Small battery makers and university pilot lines coat their own electrode foil, but buy slitting from outside and wait weeks for it. They need a benchtop-height slitting machine of their own. It takes a roll of coated foil, cuts it lengthwise into strips for cell winding, and winds each strip on its own core.

The machine stands in a dry room. One operator loads and unloads it from the front, without lifting gear. Coating dust conducts, and must reach neither the foil nor the electrics. Rolls arrive with their edges wandering. The coating varies in thickness across the foil, so finished rolls grow unequally, yet every strip must stay taut.

The maker is a small machine builder working in metal. It can't pay for dies or moulds at this volume, and its deburring drum takes pieces up to 300 mm long.

| Subject | Target or limit |
|---|---|
| Volume | 40 a year |
| Foil (from the customer's coater) | 280 mm wide, 50 to 200 µm thick |
| Strips | first set: four of 58 mm (the cell's size); later 25 to 200 mm |
| Cores, both ends | bore 76.2 mm |
| Incoming roll | to 240 mm diameter, 30 kg |
| Finished rolls | to 140 mm diameter |
| Speed | 4 m/min |
| Winding tension | to 20 N a strip |
| Edge wander to correct | 20 mm each way |
| Overall size | 1050 wide, 950 deep (the door), 1250 high |
| Mass | 450 kg |
| Supplies | 220 V single phase, 1.2 kW; air 6 bar, G1/4 |
| Dust extractor | 60 m³/h, hose 32 mm |
| Safety | openings to ISO 13857, electrics to IEC 60204-1 |
| Build cost | €18,000 |

**Design reasoning**

## What the foil and the rolls ask

Four strips of 58 take 232 mm of the 280, which leaves two trims of 24. At 20 N a strip the whole web, trims included, carries 20 × 280 / 58 = 97 N. Held equally taut, a full 240 roll needs 97 × 0.12 = 11.6 N m of braking. I choose a 12 N m powder brake. That is only 3% more, so its torque at the full roll's 5 rpm must be measured, and a stronger one fitted if it falls short. The unwind shaft is designed for 350 N, and the knife arbors for 500 N pressing them apart.

## Getting rolls on and cuts clean

| Question | Chosen | Rejected, and why |
|---|---|---|
| Holding rolls | Shafts overhung from one upright, free at the front | Two side frames: the operator lifts the shaft with each roll, and 350 mm of 75 steel adds 12 kg to the 30 |
| Cutting | Pairs of circular knives in side contact | Knives with a fixed gap: at 5% of 50 µm foil that is 2.5 µm, to be held over five pairs |
| Knife arbors | A housing at each end | Overhung 55 mm arbor: 500 N at mid web moves the front knife 0.022 mm, so a pair opens 0.044, nearly half of the smallest overlap of 0.1 |
| Winding | Two shafts, strips alternating | One shaft: a 60 core and a 2 disc need 62 mm, and strips lie at 58 |
| Equal tension | Cores that slip on a driven shaft | A motor for each strip: four drives instead of two, against the cost aim |
| Edge correction | Shift the whole unwind | A steering frame wants a free span of about a web width; roll and idler are only 166 apart |

The web goes over an idler, through an edge sensor, round a nip roller and a rubber pull roller, under an entry roller and onto the lower knives. Two exit rollers part the strips. The electrical cabinet fills the rear half of the stand, so that the footprint stays that of the table, 850 × 800.

## A 30 kg roll on a free end

The air shaft is 75 mm, and three lugs grip the core. The load hangs 246 mm before the front bearing's middle: 350 × 246 = 86 N m. On the 35 mm journal that gives 20 MPa. Even tripled by the notch at its shoulder, about 60 stays under the 200 or so that C45 bears in rotating bending. Shaft, brake and idler ride on one carriage on two rails. A stepper and lead screw move it 25 mm each way, and the idler's 330 face allows for that. The shaft stands 134 above the table, so a 240 mm roll clears it by 14.

## Knives that touch, and still open

Upper knives are carbide discs 0.7 thick. Each floats on a wave spring that presses it against its lower knife with 44 N. The stack is set 0.3 past touching, so every pair makes contact.

The springs create a problem: once lifted, an upper knife moves sideways and would land on top of the lower one when shut. So an eccentric first draws the upper arbor 2 mm aside. The points of the two depth screws then find grooves, which let the arbor rise 3.3 mm. With the knives engaged, the points stop the lift after 0.2.

Upper knives can be reground by 4 mm of diameter, so the arbors' centres run from 99.7 when new to 97.6. Spur gears of module 4 follow this, as their teeth are 9 mm deep.

The knives turn 5% faster than the web. Holders, rings and spacers set the strip width; a holder is 20 long, which is the narrowest strip.

## Four rolls that grow unequally

Each winding shaft has three slots with a bladder and a polyethylene strip, which rubs in the cores. At 1.5 bar a 60 core gets about 0.15 N/mm² × 13.4 × 60 × 3 × 0.15 (assumed friction) × 0.038 m = 2.1 N m. A 140 roll at 20 N needs 1.4 N m. Air pressure sets the tension.

## Pulling without creasing

The nip cylinder pulls 158 N on an 80 mm lever; the roller's arm is 87, so it presses with about 158 × 80 / 87 = 145 N, less the roller's weight. The roller rocks on a short land at mid face, so both ends press alike though its axle is overhung.

## Dust and fingers

Dust falls through a slot in the deck into a tray and leaves by a pipe of 29 bore: 60 m³/h makes 25 m/s. Foam seals, cable collars and air filters are to keep it out of the cabinet, which a dust test must show. The vents behind the upright still need filters, as mains terminals lie there too. The arbors' bearings sit behind gap seals, and the gears run in their own box.

The web passes the knife guards through slots of 7.5, and the knives lie more than 20 behind them. The hood and both cabinet doors have interlocks. There is an emergency stop at each side of the machine.

## Forty a year without dies

| Pieces | Material | Process, and what it asks of the shape |
|---|---|---|
| Stand | S235 tube 40 × 40 × 3 | Sawn, welded, powder coated; closed tubes need vents |
| Table, upright, deck | C45 plate 12 | Milled, nickel plated; inside corners suit the cutter |
| Pedestal | S235 plate | Welded, then faced, so that the deck gets its height |
| Cover, doors, knife guards | DC01 and stainless 304 sheet, 1.5 and 2 | Laser cut, bent; reliefs where folds meet |
| Knife housings, blocks | C45 | Milled and bored |
| Arbors; gears | 42CrMo4; 16MnCr5 | Turned and ground; hobbed and case-hardened |
| Knives; their rings | Tungsten carbide; tool steel O1 | Sintered and ground; turned, hardened and ground |
| Guide, idler and nip rollers; motor plates | Aluminium 6061 | Turned or milled; idler and nip rollers anodised |
| Cores; friction strips | Acetal; UHMW-PE | Cut from stock, no mould |

Plated C45 instead of stainless plate, and carbide only in the ten knives, serve the cost. The mass limit keeps the plates at 12: at 20, table, upright and deck, about 1.15 m² in all, would gain 1.15 × 8 × 7.85 = 72 kg, and a machine of 400 would pass 450. Cover, service panel, notch liner, knife hood and dust tray are too long for the drum, so their edges are broken 0.3 by hand, while flat. Both knife guards, about 315 long, the cabinet doors, 375 wide, and the mounting plate, over 700, are too long as well. Their edges must be broken in the same way; the model doesn't show this yet.

Bearings, rails, belts, valves, controls and four 120 W gearmotors are bought. Pull roller and knives share one type of motor, the rewinds another.

## Building it

1. Weld and coat the stand. Wire the control panel on the bench and screw it in.
2. Dowel the upright to the table, and fit both to the stand, then the pedestal.
3. Fit unwind, nip and pull roller, and the motors of pull roller and knives.
4. Build the knife cassette on its deck at the bench, slide it into its coupling, and add the dust pipe and rewinds.
5. Fit air parts and cables, then doors and cover, and test.

## Check against the brief

| Target | Verdict |
|---|---|
| 40 a year | Met by process: apart from the knives' sintered blanks, no piece needs a die or mould |
| Foil 280 wide | Met, narrowly: the roller faces are 300 or more, but the foil's edge passes 3 from the front knife housing; that the edge guide holds it within this is to be tested |
| Foil 50 to 200 µm | Edge quality to be tested |
| Strips 58; 25 to 200 | Met: set to 58; narrowest 20, and the stack is 290 long; other widths need other rings, cores and sleeves and another wiper bar, and more strips need more knives |
| Cores 76.2 | Met: shafts of 75 with expanding lugs or strips |
| Incoming roll 240, 30 kg | Met: 14 clear of the table; shaft for 35 kg |
| One operator, no lifting gear | Missed: rolls slide on from the front, but 30 kg is over the 25 of ISO 11228-1; a trolley with a cradle at shaft height must be added |
| Finished roll 140 | Met: discs of 160 |
| 4 m/min | Met: 4.4; the rewinds' 18 rpm on an empty 86 core, 10% ahead of the web, is the limit |
| 20 N a strip | To be tested, as the friction is assumed |
| Wander 20 each way | Met for a roll that sits off centre: about 23 to the limit switches, 25 to the stops. Missed for a roll whose own edges swing both ways: with 32 free behind it, it clears the upright only up to 16 each way. 20 takes 2 × 20 = 40, so before release the web's whole path must move more than 8 further forward, and the idler's skew be worked out again |
| 1050 × 950 × 1250 | Met: 945 × 860 × 1110 with knobs and fittings |
| 450 kg | Met: the pieces add up to about 400, to be weighed |
| 220 V, 1.2 kW; air | Met: 4 × 0.9 A for the drives and 0.9 A for the rest make 1 kW; G1/4 port |
| Extractor | Pipe fits; dust capture to be tested |
| ISO 13857, IEC 60204-1 | Knife slots met as drawn, at 7.5 of 8, and the infeed's distance by less than 1 mm; bends can use that up, so each slot must be gauged and set at fitting; missed at the open winding shafts; nip guard, interlocks and earthing to be tested |
| Dry room | Not shown: the buyer must be asked for its dew point, and bought parts and exhaust air checked against it |
| €18,000 | Not costed: parts, machining and assembly must be priced before release |

The winding shafts are open; they turn at 18 rpm at most, but even so they can draw in a sleeve or fingers. Before release, a hinged guard, interlocked like the knife hood, must enclose both with their rolls. The model doesn't have this guard yet, and its web path is still the one before the move forward.

Trade-offs that I accept:
- Front and rear depth knobs aren't linked, and must be turned alike.
- The overhung idler skews under load, by an estimated 0.3 mm/m at 100 N. Screws set it true at half load, and the rest is to be tested.
- Changing the strip width means lifting out both arbors.
- The castors can't swivel past the levelling feet, so long moves go on forks.

design.py (build123d, millimetres) builds the pieces and their assembly, and ends with product, the parts list, where each made piece names the folder of its shop programs. Its other words: bodies: what moves as one, the first standing still; joins: how the copies of a body hold; joints: a tree, each at 0 in the pose drawn; stops: copies that meet at the end of a range; loops: pins that close a linkage; couples: gears, screws, belts and cables; springs: their two ends; order: each copy with the way it comes from, and how far; show: about six seconds of the product at work; along: threaded on before the wire is fixed; yearly: how many are made in a year; spec: the ratings, loads, sizes and flows of such a product; drives: what moves each axis; tools: tool points with their payload; unit: two parts of one bought reducer or screw; harnesses: wires and cables with their ends, holds and runs, cut to length. Part 1 of 9:

FILE: design.py
"""Roll-to-roll slitter for battery electrodes. The web runs toward +x; every shaft lies along y; the upright's face is y = 0."""

import math
from functools import cache
from itertools import combinations, pairwise

from build123d import *


def grid(us, vs):
    return [(u, v) for v in vs for u in us]


def both(size, middle=0):
    return (middle - size, middle + size)


def polar(radius, angle, centre=(0, 0)):
    return (centre[0] + radius * math.cos(math.radians(angle)), centre[1] + radius * math.sin(math.radians(angle)))


def ring(diameter, count=4, start=45, centre=(0, 0)):
    return [polar(diameter / 2, start + 360 * k / count, centre) for k in range(count)]


def about(centre, points):
    return [(centre[0] + u, centre[1] + v) for u, v in points]


def side_by_side(start, widths):
    """The middle of each."""
    return [start + sum(widths[:k]) + width / 2 for k, width in enumerate(widths)]


# Standards
PITCH = {3: 0.5, 4: 0.7, 5: 0.8, 6: 1, 8: 1.25, 10: 1.5}
CORE = {3: 2.5, 4: 3.3, 5: 4.2, 6: 5, 8: 6.8, 10: 8.5}
CLEAR = {3: 3.4, 4: 4.5, 5: 5.5, 6: 6.6, 8: 9}
CAP_HEAD = {3: (5.5, 2.5), 4: (7, 3), 5: (8.5, 4), 6: (10, 5), 8: (13, 6)}  # ISO 4762: head, key
LOW_KEY = {3: 2, 4: 2.5, 5: 3, 6: 4, 8: 5}  # ISO 10642 and ISO 7380
COUNTERBORE = {4: 8, 5: 9.5, 6: 11, 8: 15}
SINK = {5: 5.5, 6: 6.5, 8: 8.5}  # depth of a counterbore
SHEET_HOLE = {4: 5, 5: 6}  # wide clearance holes in sheet
CLINCH = {4: (5.4, 7.9), 5: (6.4, 8.7)}  # clinch nuts: hole, body
RIVET_HOLE, RIVET_SINK, RIVET_NUT_L, RIVET_THREAD = 6, 0.5, 9.2, 4.5  # blind rivet nuts M4 with a reduced head, as set
KEY = {6: (6, 3.5, 2.8), 8: (7, 4, 3.3)}  # DIN 6885 by width: height, depth in the shaft, depth in the hub
KEY_L = {6: 25, 8: 20}
CLIP_GROOVE = {15: (14.3, 1.1), 20: (19, 1.3), 25: (23.9, 1.3)}  # DIN 471 by shaft: diameter, width
CLIP_THICK, CLIP_RIM = {15: 1, 20: 1.2, 25: 1.2}, {15: (2.2, 3.6), 20: (2.6, 4), 25: (3, 4.4)}  # the rim at its back and at its lugs
BEARING = {6002: (15, 32, 9), 6904: (20, 37, 9), 6805: (25, 37, 7), 6706: (30, 37, 4), 6005: (25, 47, 12), 7005: (25, 47, 12), 6007: (35, 62, 14)}  # ISO 15
KM_NUT = {25: (38, 7, 32), 35: (52, 8, 44), 50: (70, 11, 61)}  # DIN 981: outside, width, face
TAB_WASHER, WASHER_T, TAB_PLAY = {25: (42, 13, 5, 2), 35: (57, 15, 6, 2.5), 50: (74, 17, 6, 2.5)}, 1.25, 0.5  # DIN 5406: outside, tabs, width and depth of the inner tab
FINE_PITCH, THREAD_RELIEF = 1.5, 2.3  # of the lock nuts and the air shaft's cap; DIN 76, off the diameter
UNDERCUT, UNDERCUT_W = 0.4, 2  # DIN 509 E at ground shoulders, off the diameter
KEY_R, ROOT_R = 0.5, 0.8  # inside corners of hardened pieces: keyways, shoulders
BORE_CLIP = {47: (49.5, 1.85, 1.75, 4.4, 6.4), 62: (65, 2.15, 2, 5.5, 7.3)}  # DIN 472 by bore: the groove and its width; the clip, its rim and its lugs
BORE_GROOVE, BORE_GROOVE_W, BORE_CLIP_T = BORE_CLIP[62][:3]
CENTRE_HOLE = (2.5, 5.3, 5)  # DIN 332 A: pilot, mouth, depth
G18, G14 = (9.73, 0.907, 8.8), (13.16, 1.337, 11.8)  # ISO 228: major diameter, pitch, core
G18_DEPTH, G14_DEPTH = 8.5, 12.5
ELBOW = {6: (G18, 6, 13, 14, 21), 8: (G14, 7, 16, 15.5, 23.5)}  # push-in elbows by tube: thread, its length, flats, height and reach of the mouth
PANEL_HOLE = 22.3  # IEC 60947-5-1
SLIP, RUN, TIGHT = 0.02, 0.05, 0.04  # fits, taken on the shaft
SHEET, THIN = 2, 1.5
BROKEN_EDGE = 0.3  # of cut edges that a hand meets
RELIEF = 2.5  # a bend relief, in sheet thicknesses
BLOCK_COIL, LUG_COIL = (9, 52), (3, 8.5)  # springs: active coils and free length

# Stand
TUBE, TUBE_WALL, TUBE_R = 40, 3, 4
VENT = 4  # lets the air out of a tube that is welded shut
TABLE_W = 850
TABLE_D = 800
TABLE_Z = 560
PLATE = 12
TABLE_EDGE, TABLE_UNDER_EDGE = 1, 0.5
FRAME_X, FRAME_Y = 423, 398
LEG_X, LEG_Y = 400, 375
INSIDE_X, INSIDE_Y = LEG_X - TUBE / 2, LEG_Y - TUBE / 2
PAD, PAD_T = 80, 7
FRAME_TOP = TABLE_Z - PLATE - PAD_T
LEG_TOP = FRAME_TOP - TUBE
CASTOR_H = 108
LEG_FOOT = CASTOR_H + PLATE
SILL = LEG_FOOT + TUBE
CROSS_Y = 40
FOOT_PLATE, FOOT_PAD = 100, 3
FOOT_CORNER, CORNER_R, FOOT_THREAD = 15, 2, 16
CASTOR, FOOT = (353, 352), (404, 342)
CASTOR_BOLTS, FOOT_HOLE = grid(both(24), both(24)), (FRAME_X - FOOT[0], FRAME_Y - FOOT[1])
CASTOR_HOLES = about((FRAME_X - CASTOR[0], FRAME_Y - CASTOR[1]), CASTOR_BOLTS)
STUD_HOLES, STUD_WAY = grid(both(FOOT[1]), [LEG_X - FOOT[0]]), 18  # the feet's studs rise into the low rails
CASTOR_TRAIL, WHEEL_D, WHEEL_W = 18, 80, 30
FORK_GAP, FORK_T, WHEEL_AXLE = 0.8, 3, 10
CASTOR_PLATE_T, CASTOR_THREAD = 4, 7.5
CORNERS = [(-1, -1), (1, -1), (-1, 1), (1, 1)]
CASTOR_TURNS, CASTOR_SWING = [0, 180, 270, 270], 258  # the foot stands in the rest of the circle
SIDE_PANEL_X, PARTITION_Y, FLOOR_Z = 414, 24, 154
INLET, INLET_CUT = (235, 254), (27.5, 32)  # IEC 60320 C14 with fuse
INLET_DEPTH, INLET_TABS, BOOT_DEPTH = 24, {"L": (-7, 3), "PE": (0, 7), "N": (7, 3)}, 62
PADS = [(sx * (FRAME_X - TUBE / 2), sy * (FRAME_Y - TUBE / 2), turn) for (sx, sy), turn in zip(CORNERS, (0, 90, 270, 180))] + [(x, CROSS_Y - 16, 180) for x in (-100, 130)]
TABLE_SEAL, SEAL_END = (15, 10), FRAME_Y - PAD  # foam between the pads shuts the cabinet's top

# Cabinet in the rear half of the stand
DOOR_W = 375
DOOR_H = 336
DOOR_FOLD = 15
DOOR_X = 189.5
DOOR_Y, DOOR_Z = LEG_Y + TUBE / 2, (SILL + LEG_TOP) / 2
HINGE_X, HINGE_Y, HINGE_ZS = 378.5, DOOR_Y + 4, both(110, DOOR_Z)
DOOR_SWING, HINGE_SCREWS = 190, both(15)
LEG_HOLES = [(DOOR_Z - z - dz, 0) for z, dz in grid(HINGE_ZS, HINGE_SCREWS)]
STRIP_H = 22
STRIP_T = 3
REBATE = 12
DOOR_SEAL = 6
SEAL_GAP = 4
STRIP_Y = DOOR_Y - DOOR_FOLD - SEAL_GAP
LOCK_UP = 131
LOCK_GRIP = DOOR_FOLD + SEAL_GAP + STRIP_T
FAN_UP = -20
FAN_CUT = 92
DOOR_SENSORS, DOOR_SENSOR_L = grid(both(30), [464]), 45
DOOR_SENSOR_D, SENSOR_TAB = 12, (90, 28, 4)
LOCK_D, DOOR_EARTH = 19, (0, 80)
FAN_CLAMPS = (25, -25)  # on top of its housing
MULLION_W = 44
MULLION_Y = STRIP_Y - 2 * STRIP_T
MULLION_SCREWS = grid(both(15), (SILL + REBATE / 2, LEG_TOP - REBATE / 2))
MULLION_SEAL = (20, 10)
JAMB_L, JAMB_Z = LEG_TOP - SILL - STRIP_H - REBATE, DOOR_Z + (REBATE - STRIP_H) / 2
BOARD_W = 720
BOARD_H = 300
BOARD_T = 6
BOARD_Z = 325
BOARD_Y = CROSS_Y + TUBE / 2
BOSS_L = BOARD_Y - BOARD_T - PARTITION_Y - SHEET
BOSS_D, BOARD_HOLE = 14, 8
BOARD_SCREWS = grid(both(349), both(138, BOARD_Z))
DRIVES, DRIVE_HOLES, DRIVE_PLUG = grid((-320, -260, -200, -140), [345]), [(-13, -78), (13, 78)], 86
DRIVE_SCREWS = [p for centre in DRIVES for p in about(centre, DRIVE_HOLES)]
DRIVE_H, DRIVE_MOTOR_SOCKETS, DRIVE_BUS_SOCKETS = 142, (16, 35), (95, 118)  # from the plate
DIN_X = 131
DIN_L = 378
DIN_H = 7.5
DIN_ZS = (268, 426)
DIN_HOLES = (*both(DIN_L / 2 - 15), 0)
DIN_SCREWS = about((DIN_X, 0), grid(DIN_HOLES, DIN_ZS))
EARTH_X, EARTH_BAR = 350, (12, 196)
EARTH_WAYS, EARTH_FIXINGS = grid([0], range(-77, 78, 14)), grid([0], both(91))  # one screw for each protective conductor, IEC 60204-1
FLOOR_EARTH, TABLE_EARTH = (355, 180), (370, 300)
COVER_EARTH, PANEL_EARTH = (337, 630), (330, 720)

# Devices on the rails: width, height, depth, height of the nose, depth of the shoulders, terminals in a row, height of each tier's wire entries over the rail
LOW_ENTRY = 13
BREAKER = (35.6, 85, 68, 45, 44, 2, (LOW_ENTRY,))
MAINS_FILTER = (45, 85, 60, 45, 44, 3, (LOW_ENTRY,))
CONTACTOR = (45, 58, 73, 35, 51, 6, (40,))
POWER_SUPPLY = (40, 125, 113, 110, 100, 5, (90,))
SAFETY_RELAY = (45, 99, 109, 60, 85, 8, (75, 63))
PLC = (110, 100, 70, 60, 58, 16, (48,))
ANALOGUE = (45, 100, 70, 60, 58, 7, (48,))
EDGE_CONTROLLER = (72, 90, 58, 45, 44, 10, (36, 26))
TERMINAL, FUSE_TERMINAL, END_STOP = (5.2, 48, 42, 33, 31.5, 1, (LOW_ENTRY,)), (8.2, 72, 52, 44, 33, 1, (LOW_ENTRY,)), (9.5, 44, 32, 20, 24, 1, ())
EARTH_TERMINALS, MAINS_TERMINALS, LOW_TERMINALS, FUSES = 4, 8, 16, 2  # mains terminals stand ahead of the contactors, and as many behind them
TERMINALS = 2 * MAINS_TERMINALS + LOW_TERMINALS
WIRE_ENTRY = (2.8, 6)
CLAMP_W = 2.6
CLAMP_ZS, CLAMP_BAR_Z = (5, 26), 23
JUMPER_PIN = (1.4, 2)
JUMPER_SHAFTS = both(3)
JUMPER_WAYS = 4
JUMPERS = [first + k for first in range(0, TERMINALS, 2 * JUMPER_WAYS) for k in (0, 1)]  # the first terminal of each: L and N, or +24 V and 0 V
POWER_ROW = side_by_side(-57, [device[0] for device in (END_STOP, BREAKER, MAINS_FILTER, *[TERMINAL] * (EARTH_TERMINALS + MAINS_TERMINALS), CONTACTOR, CONTACTOR, *[TERMINAL] * MAINS_TERMINALS, END_STOP, *[FUSE_TERMINAL] * FUSES, END_STOP, POWER_SUPPLY, END_STOP)])
CONTROL_ROW = side_by_side(-57, [device[0] for device in (END_STOP, SAFETY_RELAY, *[TERMINAL] * LOW_TERMINALS, ANALOGUE, PLC, EDGE_CONTROLLER, END_STOP)])

# Sockets of the bought units: width, height and depth of the room for the plug; diameter and length of a round one's thread
SOCKETS = {"Mini-Fit 2x3": (14.2, 10, 9), "Micro-Fit 2x3": (10.3, 7.3, 6), "JST XH 4": (12.7, 6.1, 5), "RJ45": (11.9, 8.4, 13),
           "pluggable 5.08 3": (15.7, 15.4, 8), "pluggable 3.81 2": (8.8, 11.4, 6), "pluggable 3.81 3": (12.6, 11.4, 6), "pluggable 3.81 5": (20.2, 11.4, 6)}
M8_SOCKET, M12_SOCKET = (8, 7), (12, 12)  # IEC 61076-2-104 and -101

# Wiring ducts. Power rises through the table at the left, signals at the right
DUCT = 40
DUCT_WALL = 1.5
DUCT_PITCH = 20
DUCT_SLOT = 8
DUCT_NECK, DUCT_BEAD = (37.2, 35, 38.8), (38.2, 37.3, 38.8)  # for the lid: width, from, to
POWER_X = -320
LEFT_X = -80
SIGNAL_X = 240
BOTTOM_Z = 195
MIDDLE_Z = 340
HEADER_Z = LEG_TOP + TUBE / 2
RISER_Z = 768
BRIDGE_Z = 868
TRUNK_Y = 337
BRIDGE_X, BRIDGE_L = (POWER_X + SIGNAL_X) / 2, SIGNAL_X - POWER_X - DUCT
BOTTOM_X, BOTTOM_L = -40, 600
MIDDLE_X, MIDDLE_L = 100, 320
HEADER_X, HEADER_L = 130, 380
LEFT_L = BOARD_H - DUCT
LEFT_Z = BOARD_Z + DUCT / 2
RISER_L = 280
LID_GAP = 1  # the long lids in the cabinet are halved, to pass a door
FLOOR_X, FLOOR_L = -10, 340
GANTRY_BAR, GANTRY_H, GANTRY_Y = 20, 450, 306
GANTRY_FEET, BEAM_L = grid((POWER_X, SIGNAL_X), [GANTRY_Y]), SIGNAL_X - POWER_X - GANTRY_BAR
CABLE_WAYS, ENTRY_D, ENTRY_GRIP = grid((POWER_X, SIGNAL_X), [TRUNK_Y]), 40, (23.5, 8)  # under the two risers; the plugs pass the bare hole

# Where the harnesses lie
MAINS_Y, FEED_Y, CONTROL_Y = BOARD_Y + DIN_H + LOW_ENTRY, BOARD_Y + 10, BOARD_Y + 30  # three layers in the panel's ducts
FEED_LANE, EARTH_LANE, BUS_LANE, FIELD_LANE = (FEED_Y, BOTTOM_Z - 9), (FEED_Y - 3, MIDDLE_Z + 4), (FEED_Y + 6, MIDDLE_Z + 10), (MAINS_Y, HEADER_Z + 3)  # lanes: y, z
DRIVE_LANES = grid((MAINS_Y, MAINS_Y + 7), (BOTTOM_Z - 14, BOTTOM_Z - 7))
MAINS_LANES, CONTROL_LANES = grid(side_by_side(MAINS_Y - 4.5, [3] * 3), side_by_side(6, [-3] * 4)), grid(side_by_side(CONTROL_Y - 4, [2.5] * 4), side_by_side(-8, [2.5] * 7))  # of single wires: y, and from a duct's middle
FEED_X, CONTROL_X, BUS_OUT_Z = LEFT_X - 8, LEFT_X + 6, 235  # in the left duct
POWER_CROSS_Y, DOOR_CROSS_Y, FIELD_X = 195, 210, 362  # under the table
INLET_DROP_X, DOOR_LEAD_X, LUG_REACH = 295, 320, 26  # in the cabinet
EARTH_LEFT_X, EARTH_RIGHT_X = both(LUG_REACH, EARTH_X)
BRANCH_X, FLOOR_LANE_Z, REGULATOR_OUT_Z, UNWIND_DROP_X = -28, TABLE_Z + 20, 735, -140  # above the table
MOTOR_LANE_Y, SIGNAL_LANE_Y, SIGNAL_LANE_Z = TRUNK_Y + 8, TRUNK_Y - 4, BRIDGE_Z - 12  # in the risers and the bridge
ARM_Z, ARM_L, TOP_TIE_Z = 845, 115, 916  # on the gantry's posts
SCREEN_LEAD_Y, BUTTON_LEAD_Y, WALL_LEAD_Z = 328, 355, 1012  # in the cover

# Screwed tie mounts and self-adhesive saddles: place on their face and turn of the bundle
MOUNT, MOUNT_H, MOUNT_FLOOR, TIE_SLOT, SADDLE = (12, 20), 6, 2.4, (5, 2), 22
TIE_OFFSET = 7  # from a mount's screw to its tie
UNDER_TIES = {**{f"drive {k}": (x, 172 if k <= 2 else 140, 90) for k, (x, _) in enumerate(DRIVES, 1)}, "mains": (FEED_X, 140, 90), "power 1": (-183, POWER_CROSS_Y, 180), "power 2": (-240, POWER_CROSS_Y + 20, 235),
              "interlocks 1": (70, DOOR_CROSS_Y, 0), "interlocks 2": (220, DOOR_CROSS_Y, 0), "field 1": (FIELD_X, 170, 90), "field 2": (FIELD_X, 240, 90)}
TABLE_TIES = {"branch 1": (BRANCH_X, 245, 90), "branch 2": (BRANCH_X, 140, 90), "branch 3": (BRANCH_X, 58, 90), "unwind hose": (-5, 190, 90), "rewind hose 1": (145, 302, 0), "earth leads": (305, TRUNK_Y, 0)}
UPRIGHT_TIES = {"pedestal": (30, 620, 90), "sensors 1": (-75, 600, 30), "sensors 2": (-146, 731, 90)}
PLATE_TIES = {"nip hoses 1": (14, 858, 0), "nip hoses 2": (-124, 858, 0)}
POST_TIES, BLOCK_TIE = (640, 790, 940), (25, 28)
FLOOR_TIES = {"inlet": (INLET_DROP_X, 180, 90), **{f"floor {k}{letter}": (x, y, 90) for k, x in enumerate(both(DOOR_LEAD_X), 1) for letter, y in zip("ab", (195, 280))}}
DOOR_TIES = {"a": (340, 375, 90), "b": (265, DOOR_Z + DOOR_EARTH[1], 0)}
LINER_TIES = {"sensor loop": (-174, 885, 0), "hood": (-135, 950, 90)}
ROOF_TIES = {"screen 1": (330, SCREEN_LEAD_Y, 0), **{f"roof {k}": (x, BUTTON_LEAD_Y, 0) for k, x in enumerate((330, 180, -70, -320), 1)}}
RIGHT_TIES, LEFT_TIES = {"screen 2": (250, WALL_LEAD_Z, 0), "right wall": (BUTTON_LEAD_Y, 975, 90)}, {"left wall 1": (300, WALL_LEAD_Z, 0), "left wall 2": (150, WALL_LEAD_Z, 0)}
CLIP_BORE, CLIP_T, CLIP_REACH = 8, 1.2, 10
UPRIGHT_CLIPS = grid((-330, -225, -120), [786])
BUSH_TONGUE = (12, 2, 22)

# Upright and braces
TOP_Z, SHOULDER_R, UPRIGHT_EDGE = 1093, 22, 2
NOTCH, NOTCH_R, NOTCH_Y = (-187, 212), 10, 38
UPRIGHT_FEET = [(x, PLATE / 2) for x in (-360, -240, -80, 80, 240, 360)]
UPRIGHT_DOWELS = [(x, PLATE / 2) for x in both(300)]
DOWEL, DOWEL_L, DOWEL_DEPTH = 6, 20, 13
DOWEL_SLOT, DOWEL_LEAD = 8, 0.5  # of two dowels, one stands in a round hole and one in a slot that points at it
BRACE_XS, BRACE_L, BRACE_H = (-395, 180), 188, 265
BRACE_TOE, BRACE_R = 30, 10
BRACE_YS, BRACE_ZS, BRACE_HOLES = (50, 160), (610, 790), [(40, 40), (130, 40), (40, 180)]
SPARE_HOLE = (294, 865)
TUBE_WAY, WAY_D = (85, 650), 50
LIFTING_HOLES = [(0, -260), (0, 260)]  # M10 eye bolts lift the bare table; the whole machine is lifted by forks under its side rails

# Cover
COVER_FLANGE, COVER_BACK = 22, TABLE_D / 2 - SHEET
FLANGE_END = SHOULDER_R + 4  # the back flanges stop short of the shoulders
PANEL_NOTCH, AIR_WAY_D = (3.2, 3.6), 16
VENT_SLOT, VENT_PITCH, VENT_ROWS = (60, 5, 2.5), 14, 5
VENTS = grid((-220, -140, 140, 220), [z + VENT_PITCH * k for z in (610, 970) for k in range(VENT_ROWS)])
COVER_SCREWS = grid(both(TABLE_W / 2 - 13), (240, 350))  # within reach of the service opening
COVER_STUDS, STUD_D, STUD_H = grid(both(TABLE_W / 2 - 13), [30]), 7, 2.5  # the slotted front ends of the flanges slide under their heads
BACK_SCREWS = grid(both(TABLE_W / 2 - 13), (620, 820, 1020)) + grid((-280, 0, 280), [TOP_Z - 13])
LINER_Z = (828, TOP_Z - SHEET - 0.5)
LINER_WAY = 39  # for the nose of the cross disc
LINER_SCREWS = grid((NOTCH[0] - 14, NOTCH[1] + 14), (860, 1072))
SCREEN, SCREEN_SIZE, SCREEN_CUT = (136, 921), (138, 86), (132, 80)
SCREEN_GLASS = (120, 68)
KEYPAD, KEYPAD_SIZE, KEYPAD_CUT, KEYPAD_FIELD = (140, 803), (156, 104), (144, 92), (138, 86)
KEYPAD_KNOB, KEYPAD_WINDOW, CLAMP_SCREW = (38, -14), (25, 16), 5
DISPLAY, DISPLAY_KEYS = (78, 21), grid([32], both(5))
START, STOP = (261, 943), (261, 892)
ISOLATOR, AIR_UNIT, AIR_WAY = (TRUNK_Y, 958), (270, 740), (150, 740)  # on the left wall
UNWIND_STOP = (80, ISOLATOR[1])  # a second emergency stop, within reach of the nip
BUTTON_BLOCK, ISOLATOR_BLOCK, CONTACT_DEPTH, CONTACT_PITCH = (30, 40), (43, 43), 44, 8
AIR_UNIT_SCREWS = about(AIR_UNIT, grid([0], both(24)))

# Pedestal and lever valves
PEDESTAL_X, PEDESTAL_W, PEDESTAL_D = 65, 260, 362
PEDESTAL_WALL = 6
DECK_Z = 845
PEDESTAL_H = DECK_Z - PLATE - TABLE_Z
PEDESTAL_SCREWS = grid(both(90, PEDESTAL_X), (-310, -50))
VALVES = grid(both(56, PEDESTAL_X), (767, 630))
PEDESTAL_VALVES = about((-PEDESTAL_X, -TABLE_Z), VALVES)
VALVE_PLATE, VALVE_R = (62, 95, 6), 3
LEVER_SLOT, GATE_WINDOW, GATE_AT = (20, 36), (26, 28), (0, -15)
GATE_FOOT, GATE_FOOT_T = (30, 30), 1.5
VALVE_CUT, LEVER_POCKET = (34, 90), (19.5, 54)
VALVE_CORNERS, VALVE_SCREWS = grid(both(25), both(41)), grid([0], both(39))
LEVER_DEPTH, LEVER_TILT = 18, 21
VALVE_PORTS, VALVE_BACK, VALVE_EXHAUST = (-18, 0, 18), -74, (29, -49)  # B, P and A; both exhausts
VALVE_Y = -PEDESTAL_D - VALVE_PLATE[2]

# Deck and dust extraction
DECK_X, DECK_D = (-175, PEDESTAL_X + PEDESTAL_W / 2), 392
CUTTER_R = 5  # inside corners of the milled plates
DECK_SCREWS, DECK_SPARES = [(170, -347), (170, -40), (70, -310)], grid(both(13, -4), [-42])
DECK_DOWELS, DECK_GUIDE = grid((-155, 130), [DECK_Z - PLATE / 2]), 6.5  # they lead the deck in; the pedestal, milled after welding, gives its height
TRAY_X, TRAY_Y, TRAY_LIP = -94, -162, 18
TRAY_W, TRAY_L, TRAY_H = 56, 280, 54
DUST_SLOT, DUST_SLOT_X = (30, 264, 10), -86
TRAY_SCREWS = grid(both(16, TRAY_X), both(TRAY_L / 2 + 10, TRAY_Y))
PIPE, PIPE_D, PIPE_Y = (TRAY_X, 805), 32, (-30, 445)
PIPE_SCREWS = grid([PIPE[0]], both(27, PIPE[1]))
PIPE_FLANGE = (46, 72, 10)

# Web: four strips and two trims
WEB_Y, WEB_W, STRIP, STRIPS = -172, 280, 58, 4
CUTS = [WEB_Y + STRIP * (k - STRIPS / 2) for k in range(STRIPS + 1)]
GUIDE_TRAVEL = 25  # of the edge guide, each way

# Knife cassette
KNIFE_X, KNIFE_D, OVERLAP = -55, 100, 0.3
LOWER_Z = 906  # the web lies on the lower knives from 19 degrees before their top until it is cut
UPPER_Z = LOWER_Z + KNIFE_D - OVERLAP
REGRIND = 4  # off the upper knives' diameter over their life
LIFT = (-0.1 - REGRIND / 2, 3.3)
ENGAGED_LIFT = 0.2  # as far as the knobs lift until the knives are thrown off sideways
HOUSING_W = 140
HOUSING_H = 205
HOUSING_T = 30
HOUSING_YS = (-330, 15)
CAP_T = 15
CAP_EDGE = 0.6
CASSETTE_TOP = DECK_Z + HOUSING_H + CAP_T
CASSETTE_Y, CASSETTE_GAP = sum(HOUSING_YS) / 2, HOUSING_YS[1] - HOUSING_YS[0] - HOUSING_T
CASSETTE_FRONT, CASSETTE_BACK = HOUSING_YS[0] - HOUSING_T / 2, HOUSING_YS[1] + HOUSING_T / 2
BLOCK = 70
BLOCK_W = 84
BLOCK_TOP, UPPER_BLOCK_T = 40.5, 27
BLOCK_R = 5
TONGUE = 15
LIFT_PLAY = 0.12  # of the upper blocks between and on their tongues: the arbor ties the two, and each runs in its own housing
REBATE_W, BLOCK_RECESS, GAP_SEAL = BLOCK_W + 1, 40, 32
HOUSING_FEET, CAP_SCREWS = both(56), both(58)
HOUSING_DOWELS = both(38)
BLOCK_SCREW_Z = 918
BLOCK_SCREW_L, PRISE_Z = 16, 8
BLOCK_CORNER, BLOCK_SEAT = 6, 26
DEPTH_THREAD, CAP_BORE = (10, 1, 9), 10.1  # M10 x 1 and its core
LOCK_NUT = (18, 5)
DEPTH_COLLAR, COLLAR_SINK = 18, 5
DEPTH_DOG, KNOB_FLAT = (5.6, 4), (3, 4)  # the screw's point; the flat that drives its knob, from the axis and from the knob's foot
CARTRIDGE_D, CARTRIDGE_GROOVE, CARTRIDGE_RIM = 60, 52.4, 6  # the upper arbor's bearings slide in their blocks in these
CARTRIDGE_FIT, CARTRIDGE_LAND = CARTRIDGE_D - 0.03, (59, 2.5)  # the hardened lands beside the groove lie under the sliding face
RING_THREAD, RING_NUT_L, RING_NUT_BORE = (50, 1), 8, 38  # M50 x 1; it clamps the outer rings of the upper 7005 pair
RING_RELIEF, RING_PROUD, RING_HOLE, RING_HOLES = (50.4, 2), 0.5, (2.5, 4), ring(43.5, 4, 0)
DEPTH_TIP = UPPER_Z + CARTRIDGE_LAND[0] / 2 + ENGAGED_LIFT - CASSETTE_TOP
DEPTH_SHOULDER = UPPER_Z + BLOCK_TOP + LIFT[1] - CASSETTE_TOP
THROW, THROW_Z = 2, 1006  # half a turn of an eccentric draws the upper knives this far off the lower ones
ECCENTRIC_D, ECCENTRIC_L, ECCENTRIC_HEAD = 11, 34.5, (18, 11)
ECCENTRIC_GROOVE, ECCENTRIC_KEEPER, KEEPER_SINK = (7, 4.2), 13, 4.2
CRANK_OUT, CRANK_HOLE, THROW_LEVER_L = 9, 14, 40
THROW_STOPS = grid([(THROW - DOWEL - 3) / 2], both(11.5, THROW_Z))
STOP_D, STOP_PIN = 12, 6
SPRING_XS = both(24)
SPRING_D = 14
SPRING_WIRE = 2
SPRING_SEAT = 6
SPRING_L = UPPER_Z - LOWER_Z - BLOCK + 2 * SPRING_SEAT
RETAINER_T, RETAINER_SCREWS = 4, ring(57)
RETAINER_D, RETAINER_LIP = 69, 2
TIE, TIE_Z = 16, 1025
EYE_HOLES = grid([0], both(120))  # four M8 eye bolts in the tie bars lift the cassette with its deck
GEAR_COVER_D = 41
GEAR_COVER_SCREWS = grid(both(63), [-31])  # from below, where the deck overhangs the pedestal
GEAR_ROOM, GEAR_ROOM_R = (112, HOUSING_H + CAP_T - 2.5, GEAR_COVER_D - 2.5), 12
HOOD_R, HOOD_SCREWS = 5, both(95)
HOOD_L = CASSETTE_GAP - 1
HOOD_SLOT, HOOD_SLOTS = (62, 12, 1), grid([0], both(CASSETTE_GAP / 2 - 14))
HOOD_HOLE, HOOD_HOLES = 10, grid([0], both(40))
HOOD_WINDOW = (100, HOOD_L - 1, 3)
GUARD_X, GUARD_H, GUARD_FOOT = KNIFE_X - 66, 86.5, 19
WEB_SLOT, OUTFEED_FOOT = 7.5, 8  # ISO 13857: the knives lie over 20 behind slots of 8 at most
OUTFEED_X, OUTFEED_H = KNIFE_X + 53.5, 111
TIE_X = HOUSING_W / 2 - THIN - TIE / 2
TIES = grid(both(TIE_X), [TIE_Z]) + [(TIE_X, DECK_Z + OUTFEED_H + WEB_SLOT + TIE / 2)]  # the third is the roof of the outfeed slot, and takes the hood's skirt
HOOD_SWITCH, SWITCH_HOLES = (26, 36, 13), grid([19], both(11))  # the interlock and its magnet alike; the holes are measured from the sensing face
SWITCH_X, SWITCH_Y, SWITCH_GAP = KNIFE_X - (HOUSING_W + HOOD_SWITCH[2]) / 2, CASSETTE_BACK - HOUSING_T + 3, 4
OUTFEED_SCREWS = grid([64], (873, 936))
GUARD_SCREWS = grid([GUARD_X + 11], both(120, CASSETTE_Y))
WIPER_Y = WEB_Y + 1
WIPER_BAR = (280, 20, 10)
WIPER_FELT, WIPER_ASIDE = (5, 11, 23), -1  # a pad wipes a lower knife's edge from its relief, 0.5 clear of the rings that carry the web
WIPER_POCKET, WIPER_WINDOW = (4.6, 11, 6.5), (246, 12, 1)  # the pads are pushed into pockets at the knives' pitch
WIPER_SCREWS = grid(both(133), [0])
MODULE = 4
TEETH = 25
PROFILE_SHIFT = -0.3  # in modules; the pair runs from new knives down to the last regrind
GEAR_W = 18
GEAR_L = 27
GEAR_Y = CASSETTE_FRONT + 2 - GEAR_L
GEAR_HUB, GEAR_HUB_L, GEAR_KEY_Y = 36, 2, GEAR_Y + 15
SEAT_D, SEAT_SHOULDER = BEARING[6005][0], 31  # of the arbors and the pull shaft
ARBOR_COLLAR, ARBOR_COLLAR_L, STACK_NUT = 70, 5, 50
SETTING_NUT_L, TOMMY_HOLE = 6, (3, 5)
SIDE_SET = 0.3  # the upper stack is set this far past touching, well beyond the throw-off's play of 0.04, so that each spring presses its knife on the lower one
RING_D, RELIEF_D, RELIEF_L = 80, 90, 4
ARBOR_D, HOLDER_L, HOLDER_FLANGE = 55, 20, 15
UPPER_BORE = 65
UPPER_T = 0.7
UPPER_EDGE = 30
LOWER_T = 2
SPACER_L = STRIP - HOLDER_L
SUPPORT_D = KNIFE_D - 0.4
DRIVE_PIN, DRIVE_PIN_DEPTH, DRIVE_NOTCH = (0, -36), 9.1, 3.2
PIN_D, PIN_L = 3, 14  # ISO 8752, in knife holders and knobs
WAVE_DS = (67, 78)
WAVE_T = 0.6
WAVES = 4
WAVE_PRELOAD = 0.2
STACK_KEY_Y, STACK_KEY_L, STACK_THREAD = -174, 250, 13
FIXED_Y, FLOATING_Y = GEAR_Y + GEAR_L + 2 * BEARING[7005][2], 8  # the bearings' shoulders
FLOATING_SEAT = SEAT_D - SLIP / 2  # g5: the rear bearings come off by hand for restacking
TANG, TANG_DEPTH, TANG_R, TANG_PLAY = 10, 6.5, 5.5, 0.3  # of the lower arbor's Oldham coupling
CROSS_DISC_Y, CROSS_DISC = CASSETTE_BACK + 1, [(36, 10), (48, 22)]
TANG_END, DRIVE_HUB_Y = CROSS_DISC_Y + TANG_DEPTH - TANG_PLAY, CROSS_DISC_Y + CROSS_DISC[1][1] + TANG_PLAY
DRIVE_HUB_D, DRIVE_HUB_L, DRIVE_HUB_SCREW = 40, 35, 14

# Guide rollers in slotted posts: x, height of the post
POSTS = [(-155, 115), (96, 155), (161, 115)]
POST_W = 40
POST_T = 12
POST_YS = (-380, -10)
POST_FEET = both(12)
AXLE_DROP, WINDOW_DROP, SLOT_DROP = 15, 29, 67.5  # from the post's top
KEEPER = (-5.3, 10)  # aside, and from the top
WINDOW = (15, 20)
SLOT = (13, 31)
POST_TRAVEL = 5
SLIDER_T = 10
POST_BORE = 6
KEEPER_GROOVE = (4.5, 4)
KEEPER_D = 6
KEEPER_L = 7
KEEPER_THREAD = 3.7
KEEPER_KEY = 2.5
SLIDER_W, SLIDER_RIM, AXLE_END = 24, 10, 10
GUIDE_AXLE, ROLLER_BORE, CAP_LAND = BEARING[6002][0], 29, 1.75
ROLLER_D, GUIDE_Y, GUIDE_L = 40, -348, 320
CAP_FLANGE, CAP_SPIGOT = 2, 3  # of the rollers' dust caps
BEARING_INSET = CAP_FLANGE + CAP_SPIGOT
GUIDE_BEARING_YS = (GUIDE_Y + BEARING_INSET, GUIDE_Y + GUIDE_L - BEARING_INSET - BEARING[6002][2])
KNOB_D, KNOB_H, KNOB_PIN = 74, 24, 8
KNOB_BORE, KNOB_STEM = 8, 18
ENTRY_KNOB_D, DEPTH_KNOB_H, DEPTH_KNOB_UP = 58, 31, 6

# Pull roller, nip and idler
PULL, PULL_D, FACE = (-302, 988), 120, 300
FACE_Y = WEB_Y - FACE / 2
PULL_TUBE = 90
PULL_BORE = 80
PULL_SHAFT = 30
HUB_L = 34
HUB_BOSS = 14
HUB_OUT = 10
HUB_D, HUB_PRESS, CUP_D = 50, 0.1, 75
BRACKET, BRACKET_Y, BAR = (170, 72), -370, 12
BRACKET_R, BRACKET_SINK, BRACKET_EDGE = 4, 6, 0.6
BARS = grid(both((BRACKET[0] - BAR) / 2), both((BRACKET[1] - BAR) / 2))
PULL_BEARING_Y, PULL_WAY, CUP_SCREWS = 8, 41, ring(62)
IDLER, IDLER_FACE = (-340, 816), WEB_W + 2 * GUIDE_TRAVEL  # it rides on the unwind's carriage, through the upright
IDLER_START, IDLER_END = both(IDLER_FACE / 2, WEB_Y)
IDLER_WAY, IDLER_BORE = ROLLER_D + 2, 34
IDLER_AXLE, IDLER_NOSE = BEARING[6904][0], 3.5
IDLER_BODY, IDLER_NECK, IDLER_SOCKET = 32, (24, 3), (28, 42)
IDLER_ROOT, IDLER_FLANGE = IDLER_END + 1, 64
TRAM_PULLS, TRAM_PUSHES, TRAM_SCREW_L = ring(50, 3, 90), ring(50, 3, 30), 16  # they set the idler parallel to the air shaft
IDLER_ARM_T, IDLER_ARM_FOOT, IDLER_ARM_SCREWS = 40, 28, (100, 136)
IDLER_BEARING_YS = (IDLER_START + BEARING_INSET, IDLER_END - 1 - BEARING[6706][2])
NIP_AXLE, NIP_ROOT = 20, FACE_Y + FACE + 4
NIP_PIVOT, NIP_ARM, NIP_ANGLE = (-350, 890), 87, 5.5
NIP, NIP_D = polar(NIP_ARM, NIP_ANGLE, NIP_PIVOT), 44
NIP_REACH = math.dist(NIP_PIVOT, PULL)

NIP_SWING = math.degrees(math.atan2(PULL[1] - NIP_PIVOT[1], PULL[0] - NIP_PIVOT[0]) - math.acos((NIP_ARM**2 + NIP_REACH**2 - ((PULL_D + NIP_D) / 2) ** 2) / (2 * NIP_ARM * NIP_REACH))) - NIP_ANGLE
NIP_SHUT = polar(NIP_ARM, NIP_ANGLE + NIP_SWING, NIP_PIVOT)
ROCKER_ANGLE = round(math.degrees(math.atan2(NIP_SHUT[0] - PULL[0], PULL[1] - NIP_SHUT[1])) - NIP_SWING)  # its pin lies square to the nip's force
ROCKER_D, ROCKER_BORE, ROCKER_LAND, ROCKER_EYE = 28, 22, (21.94, 8), DOWEL + 0.3
ROCKER_TILT = round(math.degrees((ROCKER_BORE - NIP_AXLE) / FACE), 2)
NIP_BORE, NIP_SEAT, NIP_COLLAR = 34, 22, (26, 3)
NIP_BEARING_YS = (FACE_Y + BEARING_INSET, FACE_Y + FACE - BEARING_INSET - BEARING[6805][2])
END_FLOAT = 0.3  # of two bearings that each locate one way
NIP_BAR_AT, NIP_BAR, NIP_GUARD = (PULL[0] + BARS[1][0], WEB_Y, PULL[1] - BRACKET[1] / 2), (32, 3), (16.5, 38)  # under the lower right bracket bar
NIP_GUARD_CHEEK, NIP_GUARD_END, NIP_GUARD_SINK = (34, 4, 6.5), -FACE / 2 - 3, 7  # the cheek's reach, thickness and root
NIP_GUARD_SCREWS = grid([0], (-125, 0, 125))
NIP_BOSS_Y = 60
NIP_SPIGOT = 34
NIP_BOSS_SCREWS = ring(49, 3, 0)
BUSH_FLANGE = 3
NIP_LEVER = 80
NIP_LEVER_ANGLE = -97
NIP_SHAFT = 20
NIP_JOURNAL = NIP_SHAFT - 0.03
LEVER_TONGUE = (16, 7.8)
NIP_HUB, NIP_EYE = 38, 18
NIP_FLANGE, NIP_FLANGE_T, BUSH_D = 62, 8, 26
CROSS_PIN = 5
CROSS_PIN_L = 30
FORK_PIN = 8
FORK_W = 16
NIP_PIN = polar(NIP_LEVER, NIP_LEVER_ANGLE, NIP_PIVOT)
NIP_SPACER = (21, 25, 73)  # it sets lever and cylinder back, clear of the idler's arm
ARM_Y, CYLINDER_Y, CYLINDER_L = (NIP_ROOT - BUSH_FLANGE) / 2, NIP_BOSS_Y + BUSH_FLANGE + NIP_SPACER[2] + PLATE / 2, 181
CYLINDER_POST, CYLINDER_NECK = 28, (20, 8)
CYLINDER_PIVOT = (NIP_PIN[0] + CYLINDER_L, NIP_PIN[1])
CYLINDER_PORTS = (20, 88)  # from the pivot
SENSOR_TURN, SENSOR_Y = 30, -8  # the edge sensor's fork lies along the web, just after the idler
EDGE_SENSOR = polar(36, SENSOR_TURN, polar(ROLLER_D / 2, SENSOR_TURN + 90, IDLER))
SENSOR_SIZE, SENSOR_GAP, SENSOR_BACK = (22, 32, 44), 14, 14
SENSOR_RANGE = (-5, 90)  # toward the front: the guided edge of centred webs from 290 down to 100 wide
SENSOR_SCREWS, SLIDE_L, SLIDE_TONGUE, SLIDE_END = grid([0], (26, 38)), 24, 6, 10
SENSOR_BAR, SENSOR_BAR_L, SENSOR_PIN_OUT, THUMB_SCREW_L = (-42, 28), 150, 3, 12  # beside the sensor
SENSOR_STOPS = (SENSOR_SIZE[2] - SENSOR_Y - SLIDE_L + SENSOR_RANGE[0] - PIN_D / 2, SENSOR_SIZE[2] - SENSOR_Y + SENSOR_RANGE[1] + PIN_D / 2)

# Winding shafts
SHAFT_D, CORE_BORE, CORE_D = 75, 76.2, 86
JOURNAL = BEARING[6007][0]
WAIST = 0.1
SPACER_BORE = 35.25
INNER_SHOULDER = 42
OUTER_SHOULDER = 55
WINDER_SEAT = BEARING[6007][1]  # H7
PORT_EDGE = 0.4  # the air port's chamfer takes the tailstock's centre
UNION_L = 36
UNION_ARM = (0, 30)  # the screw of its torque arm

# Unwind, on its edge-guide carriage
UNWIND = (-228, 694)
UNWIND_TIP = -350
UNWIND_CAP = 40
CAP_THREAD = 30
CAP_THREAD_L, CAP_RELIEF = 22, 4
LUG_ANGLES = (15, 135, 255)
LUG_END = -36
LUG_W = 12
LUG_FOOT = 18
LUG_FLOOR = 21
LUG_ROOF = 31
LUG_LIFT, LUG_SUNK = 3, 0.3
BLADDER_T = 4
LUG_START = UNWIND_TIP + UNWIND_CAP
LUG_FEED = -60
AIR_BORE = 8
NIPPLE, NIPPLE_SQUEEZE = 5, 0.5
LUG_SCREWS, LUG_SHOULDER, LUG_SPRING = (LUG_START + 10, LUG_END - 2), 12, 6.5
LUG_SEAT, LUG_BORES, LUG_EDGE = LUG_FLOOR + LUG_SHOULDER - LUG_SPRING, (4.2, 7.5), 1.5
LUG_SPRING_D, LUG_WIRE = 6, 0.5
CARRIAGE_Y = 135
CARRIAGE_L = 150
CARRIAGE_W = 230
CARRIAGE_Z = TABLE_Z + 24
CARRIAGE_FRONT, CARRIAGE_BACK = both(CARRIAGE_L / 2, CARRIAGE_Y)
RAIL_XS, RAIL_L, RAIL_HOLES = both(88), 220, (-90, -30, 30, 90)
RUNNERS, RUNNER_HOLES, RUNNER_NIPPLE = grid(RAIL_XS, both(43)), grid(both(19), both(15)), (30.7, 19.2)
RUNNER_SCREWS = [p for runner in RUNNERS for p in about(runner, RUNNER_HOLES)]
RAIL_SCREWS = about((UNWIND[0], CARRIAGE_Y), grid(RAIL_XS, RAIL_HOLES))
UNWIND_BLOCK, UNWIND_BLOCK_SCREWS = 120, grid(both(35), both(50))
UNWIND_BLOCK_R, LEAD_DEPTH = 20, 85
BRAKE_L, BRAKE_SPIGOT, BRAKE_SCREWS = 60, 70, ring(108)
BRAKE_KEY_Y = CARRIAGE_BACK + 22
UNWIND_END, UNWIND_NUT_Y, UNWIND_THREAD_END = CARRIAGE_BACK + BRAKE_L + 2, CARRIAGE_BACK - 20, CARRIAGE_BACK - 8
UNWIND_BEARING_YS = (CARRIAGE_FRONT + 7, UNWIND_NUT_Y - BEARING[6007][2])
UNWIND_CLIP_YS = (UNWIND_BEARING_YS[0] - BORE_CLIP_T, UNWIND_BEARING_YS[0] + BEARING[6007][2])
LEAD_Z = 609
LEAD = 2
LEAD_WAY = 10.5
STEPPER_Y = 255
BRACKET_T = 3
STEPPER_SCREWS, LEAD_NUT_SCREWS = grid(both(15.5), both(15.5)), ring(16)  # NEMA 17
STEPPER_SIDE, STEPPER_L, STEPPER_PILOT, LEAD_NUT_T = 42, 48, 22, 3.5
STEPPER_BRACKET, LIMIT_BRACKET = (80, 28), (130, 30, 42)  # width, foot, height
RAIL_H, RAIL_SINK = 15, 5.3
GUIDE_STOP_D, SWITCH_D = 16, 8
STEPPER_FEET = grid(both(31, UNWIND[0]), [STEPPER_Y + 18])
GUIDE_STOPS = grid([UNWIND[0] + 45], both(CARRIAGE_L / 2 + GUIDE_TRAVEL + GUIDE_STOP_D / 2, CARRIAGE_Y))
LIMIT_X = UNWIND[0] + CARRIAGE_W / 2 + 8
LIMITS = grid(both(CARRIAGE_L / 2 - GUIDE_TRAVEL + 2, CARRIAGE_Y), [CARRIAGE_Z + PLATE / 2])
LIMIT_FEET = grid([LIMIT_X + 20], both(25, CARRIAGE_Y))
FELT_D, FELT_T, FELT_SEAT = 90, 5, 4.4  # wipes the air shaft where it slides through the upright
FELT_SCREWS = ring(103)
FELT_RETAINER, UNWIND_WAY = 116, SHAFT_D + 5
TURN_SENSOR_R, TURN_SENSOR_L, TURN_MARK = INNER_SHOULDER / 2 + 1, 50, 12  # one pulse a turn gives the roll's diameter, and tells of a torn web
TURN_MARK_AT = (INNER_SHOULDER / 2, CARRIAGE_Y - UNWIND_BEARING_YS[0] - BEARING[6007][2])

# Gearmotors on plates behind the upright
STANDOFF_D, STANDOFF_L, MOTOR_PLATE_T = 16, 120, 10
MOTOR_PLATE_Y = PLATE + STANDOFF_L
MOTOR_PLATE_RIM, MOTOR_PLATE_R = 13, 8
MOTOR_Y = MOTOR_PLATE_Y + MOTOR_PLATE_T
SHORT_STANDOFF_L = 80
KNIFE_MOTOR_Y = PLATE + SHORT_STANDOFF_L + MOTOR_PLATE_T
MOTOR_YS = (MOTOR_Y, KNIFE_MOTOR_Y, MOTOR_Y, MOTOR_Y)
MOTOR_FRAME = 90
MOTOR_L = 126
MOTOR_OFFSET = 18
MOTOR_SHAFT = 18
MOTOR_SHAFT_L = 42
MOTOR_PILOT = 40
MOTOR_CIRCLE = 104
TAIL_D, COUPLING_HUB, COUPLING_GAP = 20, 30, 18
TAIL_END = MOTOR_Y - MOTOR_SHAFT_L - COUPLING_GAP
TAIL_KEY_Y = TAIL_END - COUPLING_HUB / 2
PULL_STANDOFFS = grid((-329, -220), both(62, PULL[1]))
KNIFE_STANDOFFS = grid(both(70, KNIFE_X), (745, 815))

# Rewinds
REWINDS = [(320, 1018), (320, 698)]
REWIND_TIP, REWIND_SHOULDER, REWIND_END = -345, -17, MOTOR_Y + 2
FLANGE_D = 134
FLANGE_BOSS = 116
FLANGE_T = 15
BARREL_D = 80
BARREL_END = 86
FLANGE_SCREWS = ring(100)
FLANGE_RIM, SPANNER_D, SPANNER_Y = 4, 6, -9
REWIND_BEARING_YS = (2 - FLANGE_T, BARREL_END - BEARING[6007][2])
REWIND_STANDOFFS, TAIL_WAY = grid(both(68), both(34)), 32
REWIND_HEAD, REWIND_STEM, TAKE_UP = (160, 92), (100, 145), 6  # the T of the motor's plate, and its slots
DISC_D = 160
DISC_T = 2
DISC_BORE = CORE_BORE + 0.3  # the friction strips reach the cores first
DISC_HUB = 8
COLLAR_T = 10
COLLAR_D = 100
CORE_L, TRIM_L = STRIP + 2, 26
CORE_PLAY = 0.1  # at each end, between the discs
SLEEVE_L = 2 * STRIP - CORE_L - 2 * DISC_T
CORE_YS = [[cut - 1 for cut in CUTS[first:STRIPS:2]] for first in (1, 0)]  # the shafts take the strips in turn
SLEEVE_YS = [[y - DISC_T - SLEEVE_L for y in CORE_YS[0]], [y + CORE_L + DISC_T for y in CORE_YS[1]]]
TRIM_YS = [[SLEEVE_YS[0][0] - DISC_T - TRIM_L, CORE_YS[0][1] + CORE_L + DISC_T], [SLEEVE_YS[1][1] + SLEEVE_L + DISC_T]]
DISC_YS = [sorted(y - DISC_T for y in CORE_YS[0] + SLEEVE_YS[0] + TRIM_YS[0][1:]), sorted(y - DISC_T for y in CORE_YS[1] + SLEEVE_YS[1] + TRIM_YS[1]) + [TRIM_YS[1][0] + TRIM_L]]
END_DISC_Y = TRIM_YS[0][0] - DISC_HUB - DISC_T
COLLAR_YS = [TRIM_YS[0][1] + TRIM_L, DISC_YS[1][-1] + DISC_T]
STOP_SCREW_Y, STOP_SCREW_ANGLES = DISC_YS[1][0] - CAP_HEAD[5][0] / 2, (20, 110, 200, 290)
SLIP_STARTS, SLIP_END = (TRIM_YS[0][0], CORE_YS[1][0]), -33  # the T-slots open under the shafts' caps
SLIP_ANGLES = (60, 180, 300)
SLIP_W, SLIP_FOOT = 8, 14
SLIP_FLOOR, SLIP_ROOF = 28.5, 34.5
SLIP_BLADDER_T, SLIP_LIFT, SLIP_EDGE = 3, 1.2, 1.2
SLIP_REACH = round(math.sqrt(CORE_BORE**2 - (SLIP_W - 0.2 - 2 * SLIP_EDGE) ** 2) / 2 - SHAFT_D / 2 + LUG_SUNK, 2)  # a strip's way to the cores
SPOT_FACE = 9
SPANNER_HOLE = 65
BELT_PITCH, BELT_W, BELT_TEETH = 5, 15, 75  # HTD 5M
PULLEY_TEETH, PULLEY_Y = (24, 40), 102
BELT_SPAN = BELT_PITCH * (BELT_TEETH - sum(PULLEY_TEETH) / 2) / 4
BELT_CENTRES = round(BELT_SPAN + math.sqrt(BELT_SPAN**2 - (BELT_PITCH * (PULLEY_TEETH[1] - PULLEY_TEETH[0]) / math.pi) ** 2 / 8), 2)
PULLEY_SEAT, PULLEY_KEY_Y, PULLEY_SCREW = 25, PULLEY_Y + 13, 24
BELT_CORD, BELT_TOOTH = 0.57, (1.5, 0.6)  # the cords' height over the pulley; a tooth's radius, and how deep its centre lies
JACK, JACK_Z, JACK_SCREW = (32, -22), 15, 35  # pushes the motor along its slots
JACK_REACH = JACK[1] + BELT_CENTRES - MOTOR_OFFSET - MOTOR_FRAME / 2
REWIND_MOTORS = [(REWINDS[0][0], REWINDS[0][1] - BELT_CENTRES), (REWINDS[1][0], REWINDS[1][1] + BELT_CENTRES)]
MOTORS = [(*PULL, -90), (KNIFE_X, LOWER_Z, 0), (*REWIND_MOTORS[0], 0), (*REWIND_MOTORS[1], 180)]  # x, z, turn of the case
LONG_STANDOFFS = PULL_STANDOFFS + [p for centre in REWINDS for p in about(centre, REWIND_STANDOFFS)]
STANDOFFS = LONG_STANDOFFS + KNIFE_STANDOFFS

# The upright's outline, with a step for the deck's tongue, and what passes through it
DECK_STEP = both(HOUSING_W / 2 + 6, KNIFE_X)
UPRIGHT_CORNERS = [(-TABLE_W / 2, TABLE_Z), (TABLE_W / 2, TABLE_Z), (TABLE_W / 2, TOP_Z, SHOULDER_R), (NOTCH[1], TOP_Z, NOTCH_R), (NOTCH[1], DECK_Z, CUTTER_R),
                   (DECK_STEP[1], DECK_Z), (DECK_STEP[1], DECK_Z - PLATE, CUTTER_R), (DECK_STEP[0], DECK_Z - PLATE, CUTTER_R), (DECK_STEP[0], DECK_Z),
                   (NOTCH[0], DECK_Z, CUTTER_R), (NOTCH[0], TOP_Z, NOTCH_R), (-TABLE_W / 2, TOP_Z, SHOULDER_R)]
UPRIGHT_WAYS, SENSOR_WAY = [(UNWIND_WAY, UNWIND), (IDLER_WAY, IDLER), (PULL_WAY, PULL), (PIPE_D + 1, PIPE), (WAY_D, TUBE_WAY)], 14
SENSOR_BUSH, SWITCH_WAY, SWITCH_GROMMET = 6, 17, 13  # an M8 plug passes the sensor's bare hole, and stands in the hood switch's grommet

# Air parts on the table
MANIFOLD = (65, 120)
MANIFOLD_L = 120
MANIFOLD_H = 30
MANIFOLD_BORE_Z = 11
MANIFOLD_PORTS, MANIFOLD_SCREWS = (-45, -15, 15, 45), grid(both(30), [19])
MANIFOLD_SIDES = (-13, 27)
AIR_IN, AIR_OUT = (-47, 0, 30), (47, 0, 30)  # the service unit's ports
SOLENOID_PLUG, PRESSURE_SWITCH_L, PRESSURE_PLUG = (0, 45, 11), 26, 16
FITTING_H, REGULATOR_W, REGULATOR_H, REGULATOR_PORT_Z = 18, 50, 85, 18
REGULATORS = grid((60, 140), [225])
REGULATOR_SCREWS = [p for centre in REGULATORS for p in about(centre, grid(both(31), [0]))]


# Places. Each turns a piece's +z the way that its name says; lying ones keep +y upward.

CUT = Mode.SUBTRACT
ON, UNDER = (Align.CENTER, Align.CENTER, Align.MIN), (Align.CENTER, Align.CENTER, Align.MAX)


def up(x=0, y=0, z=0, spin=0):
    return Pos(x, y, z) * Rot(0, 0, spin)


def down(x=0, y=0, z=0, spin=0):
    return Pos(x, y, z) * Rot(180, 0, 0) * Rot(0, 0, spin)


def front(x=0, y=0, z=0, spin=0):
    return Pos(x, y, z) * Rot(90, 0, 0) * Rot(0, 0, spin)


def back(x=0, y=0, z=0, spin=0):
    return up(x, y, z, 180) * front(spin=spin)


def right(x=0, y=0, z=0, spin=0):
    return up(x, y, z, 90) * front(spin=spin)


def left(x=0, y=0, z=0, spin=0):
    return up(x, y, z, -90) * front(spin=spin)


def radial(radius, along, angle=0):
    """On a round piece along z: pointing outward, at an angle from +y."""
    return up(z=along, spin=angle) * back(y=radius)


def ups(points, z):
    return [up(x, y, z) for x, y in points]


def downs(points, z):
    return [down(x, y, z) for x, y in points]


def fronts(points, y):
    return [front(x, y, z) for x, z in points]


def backs(points, y):
    return [back(x, y, z) for x, z in points]


def rights(points, x):
    return [right(x, y, z) for y, z in points]
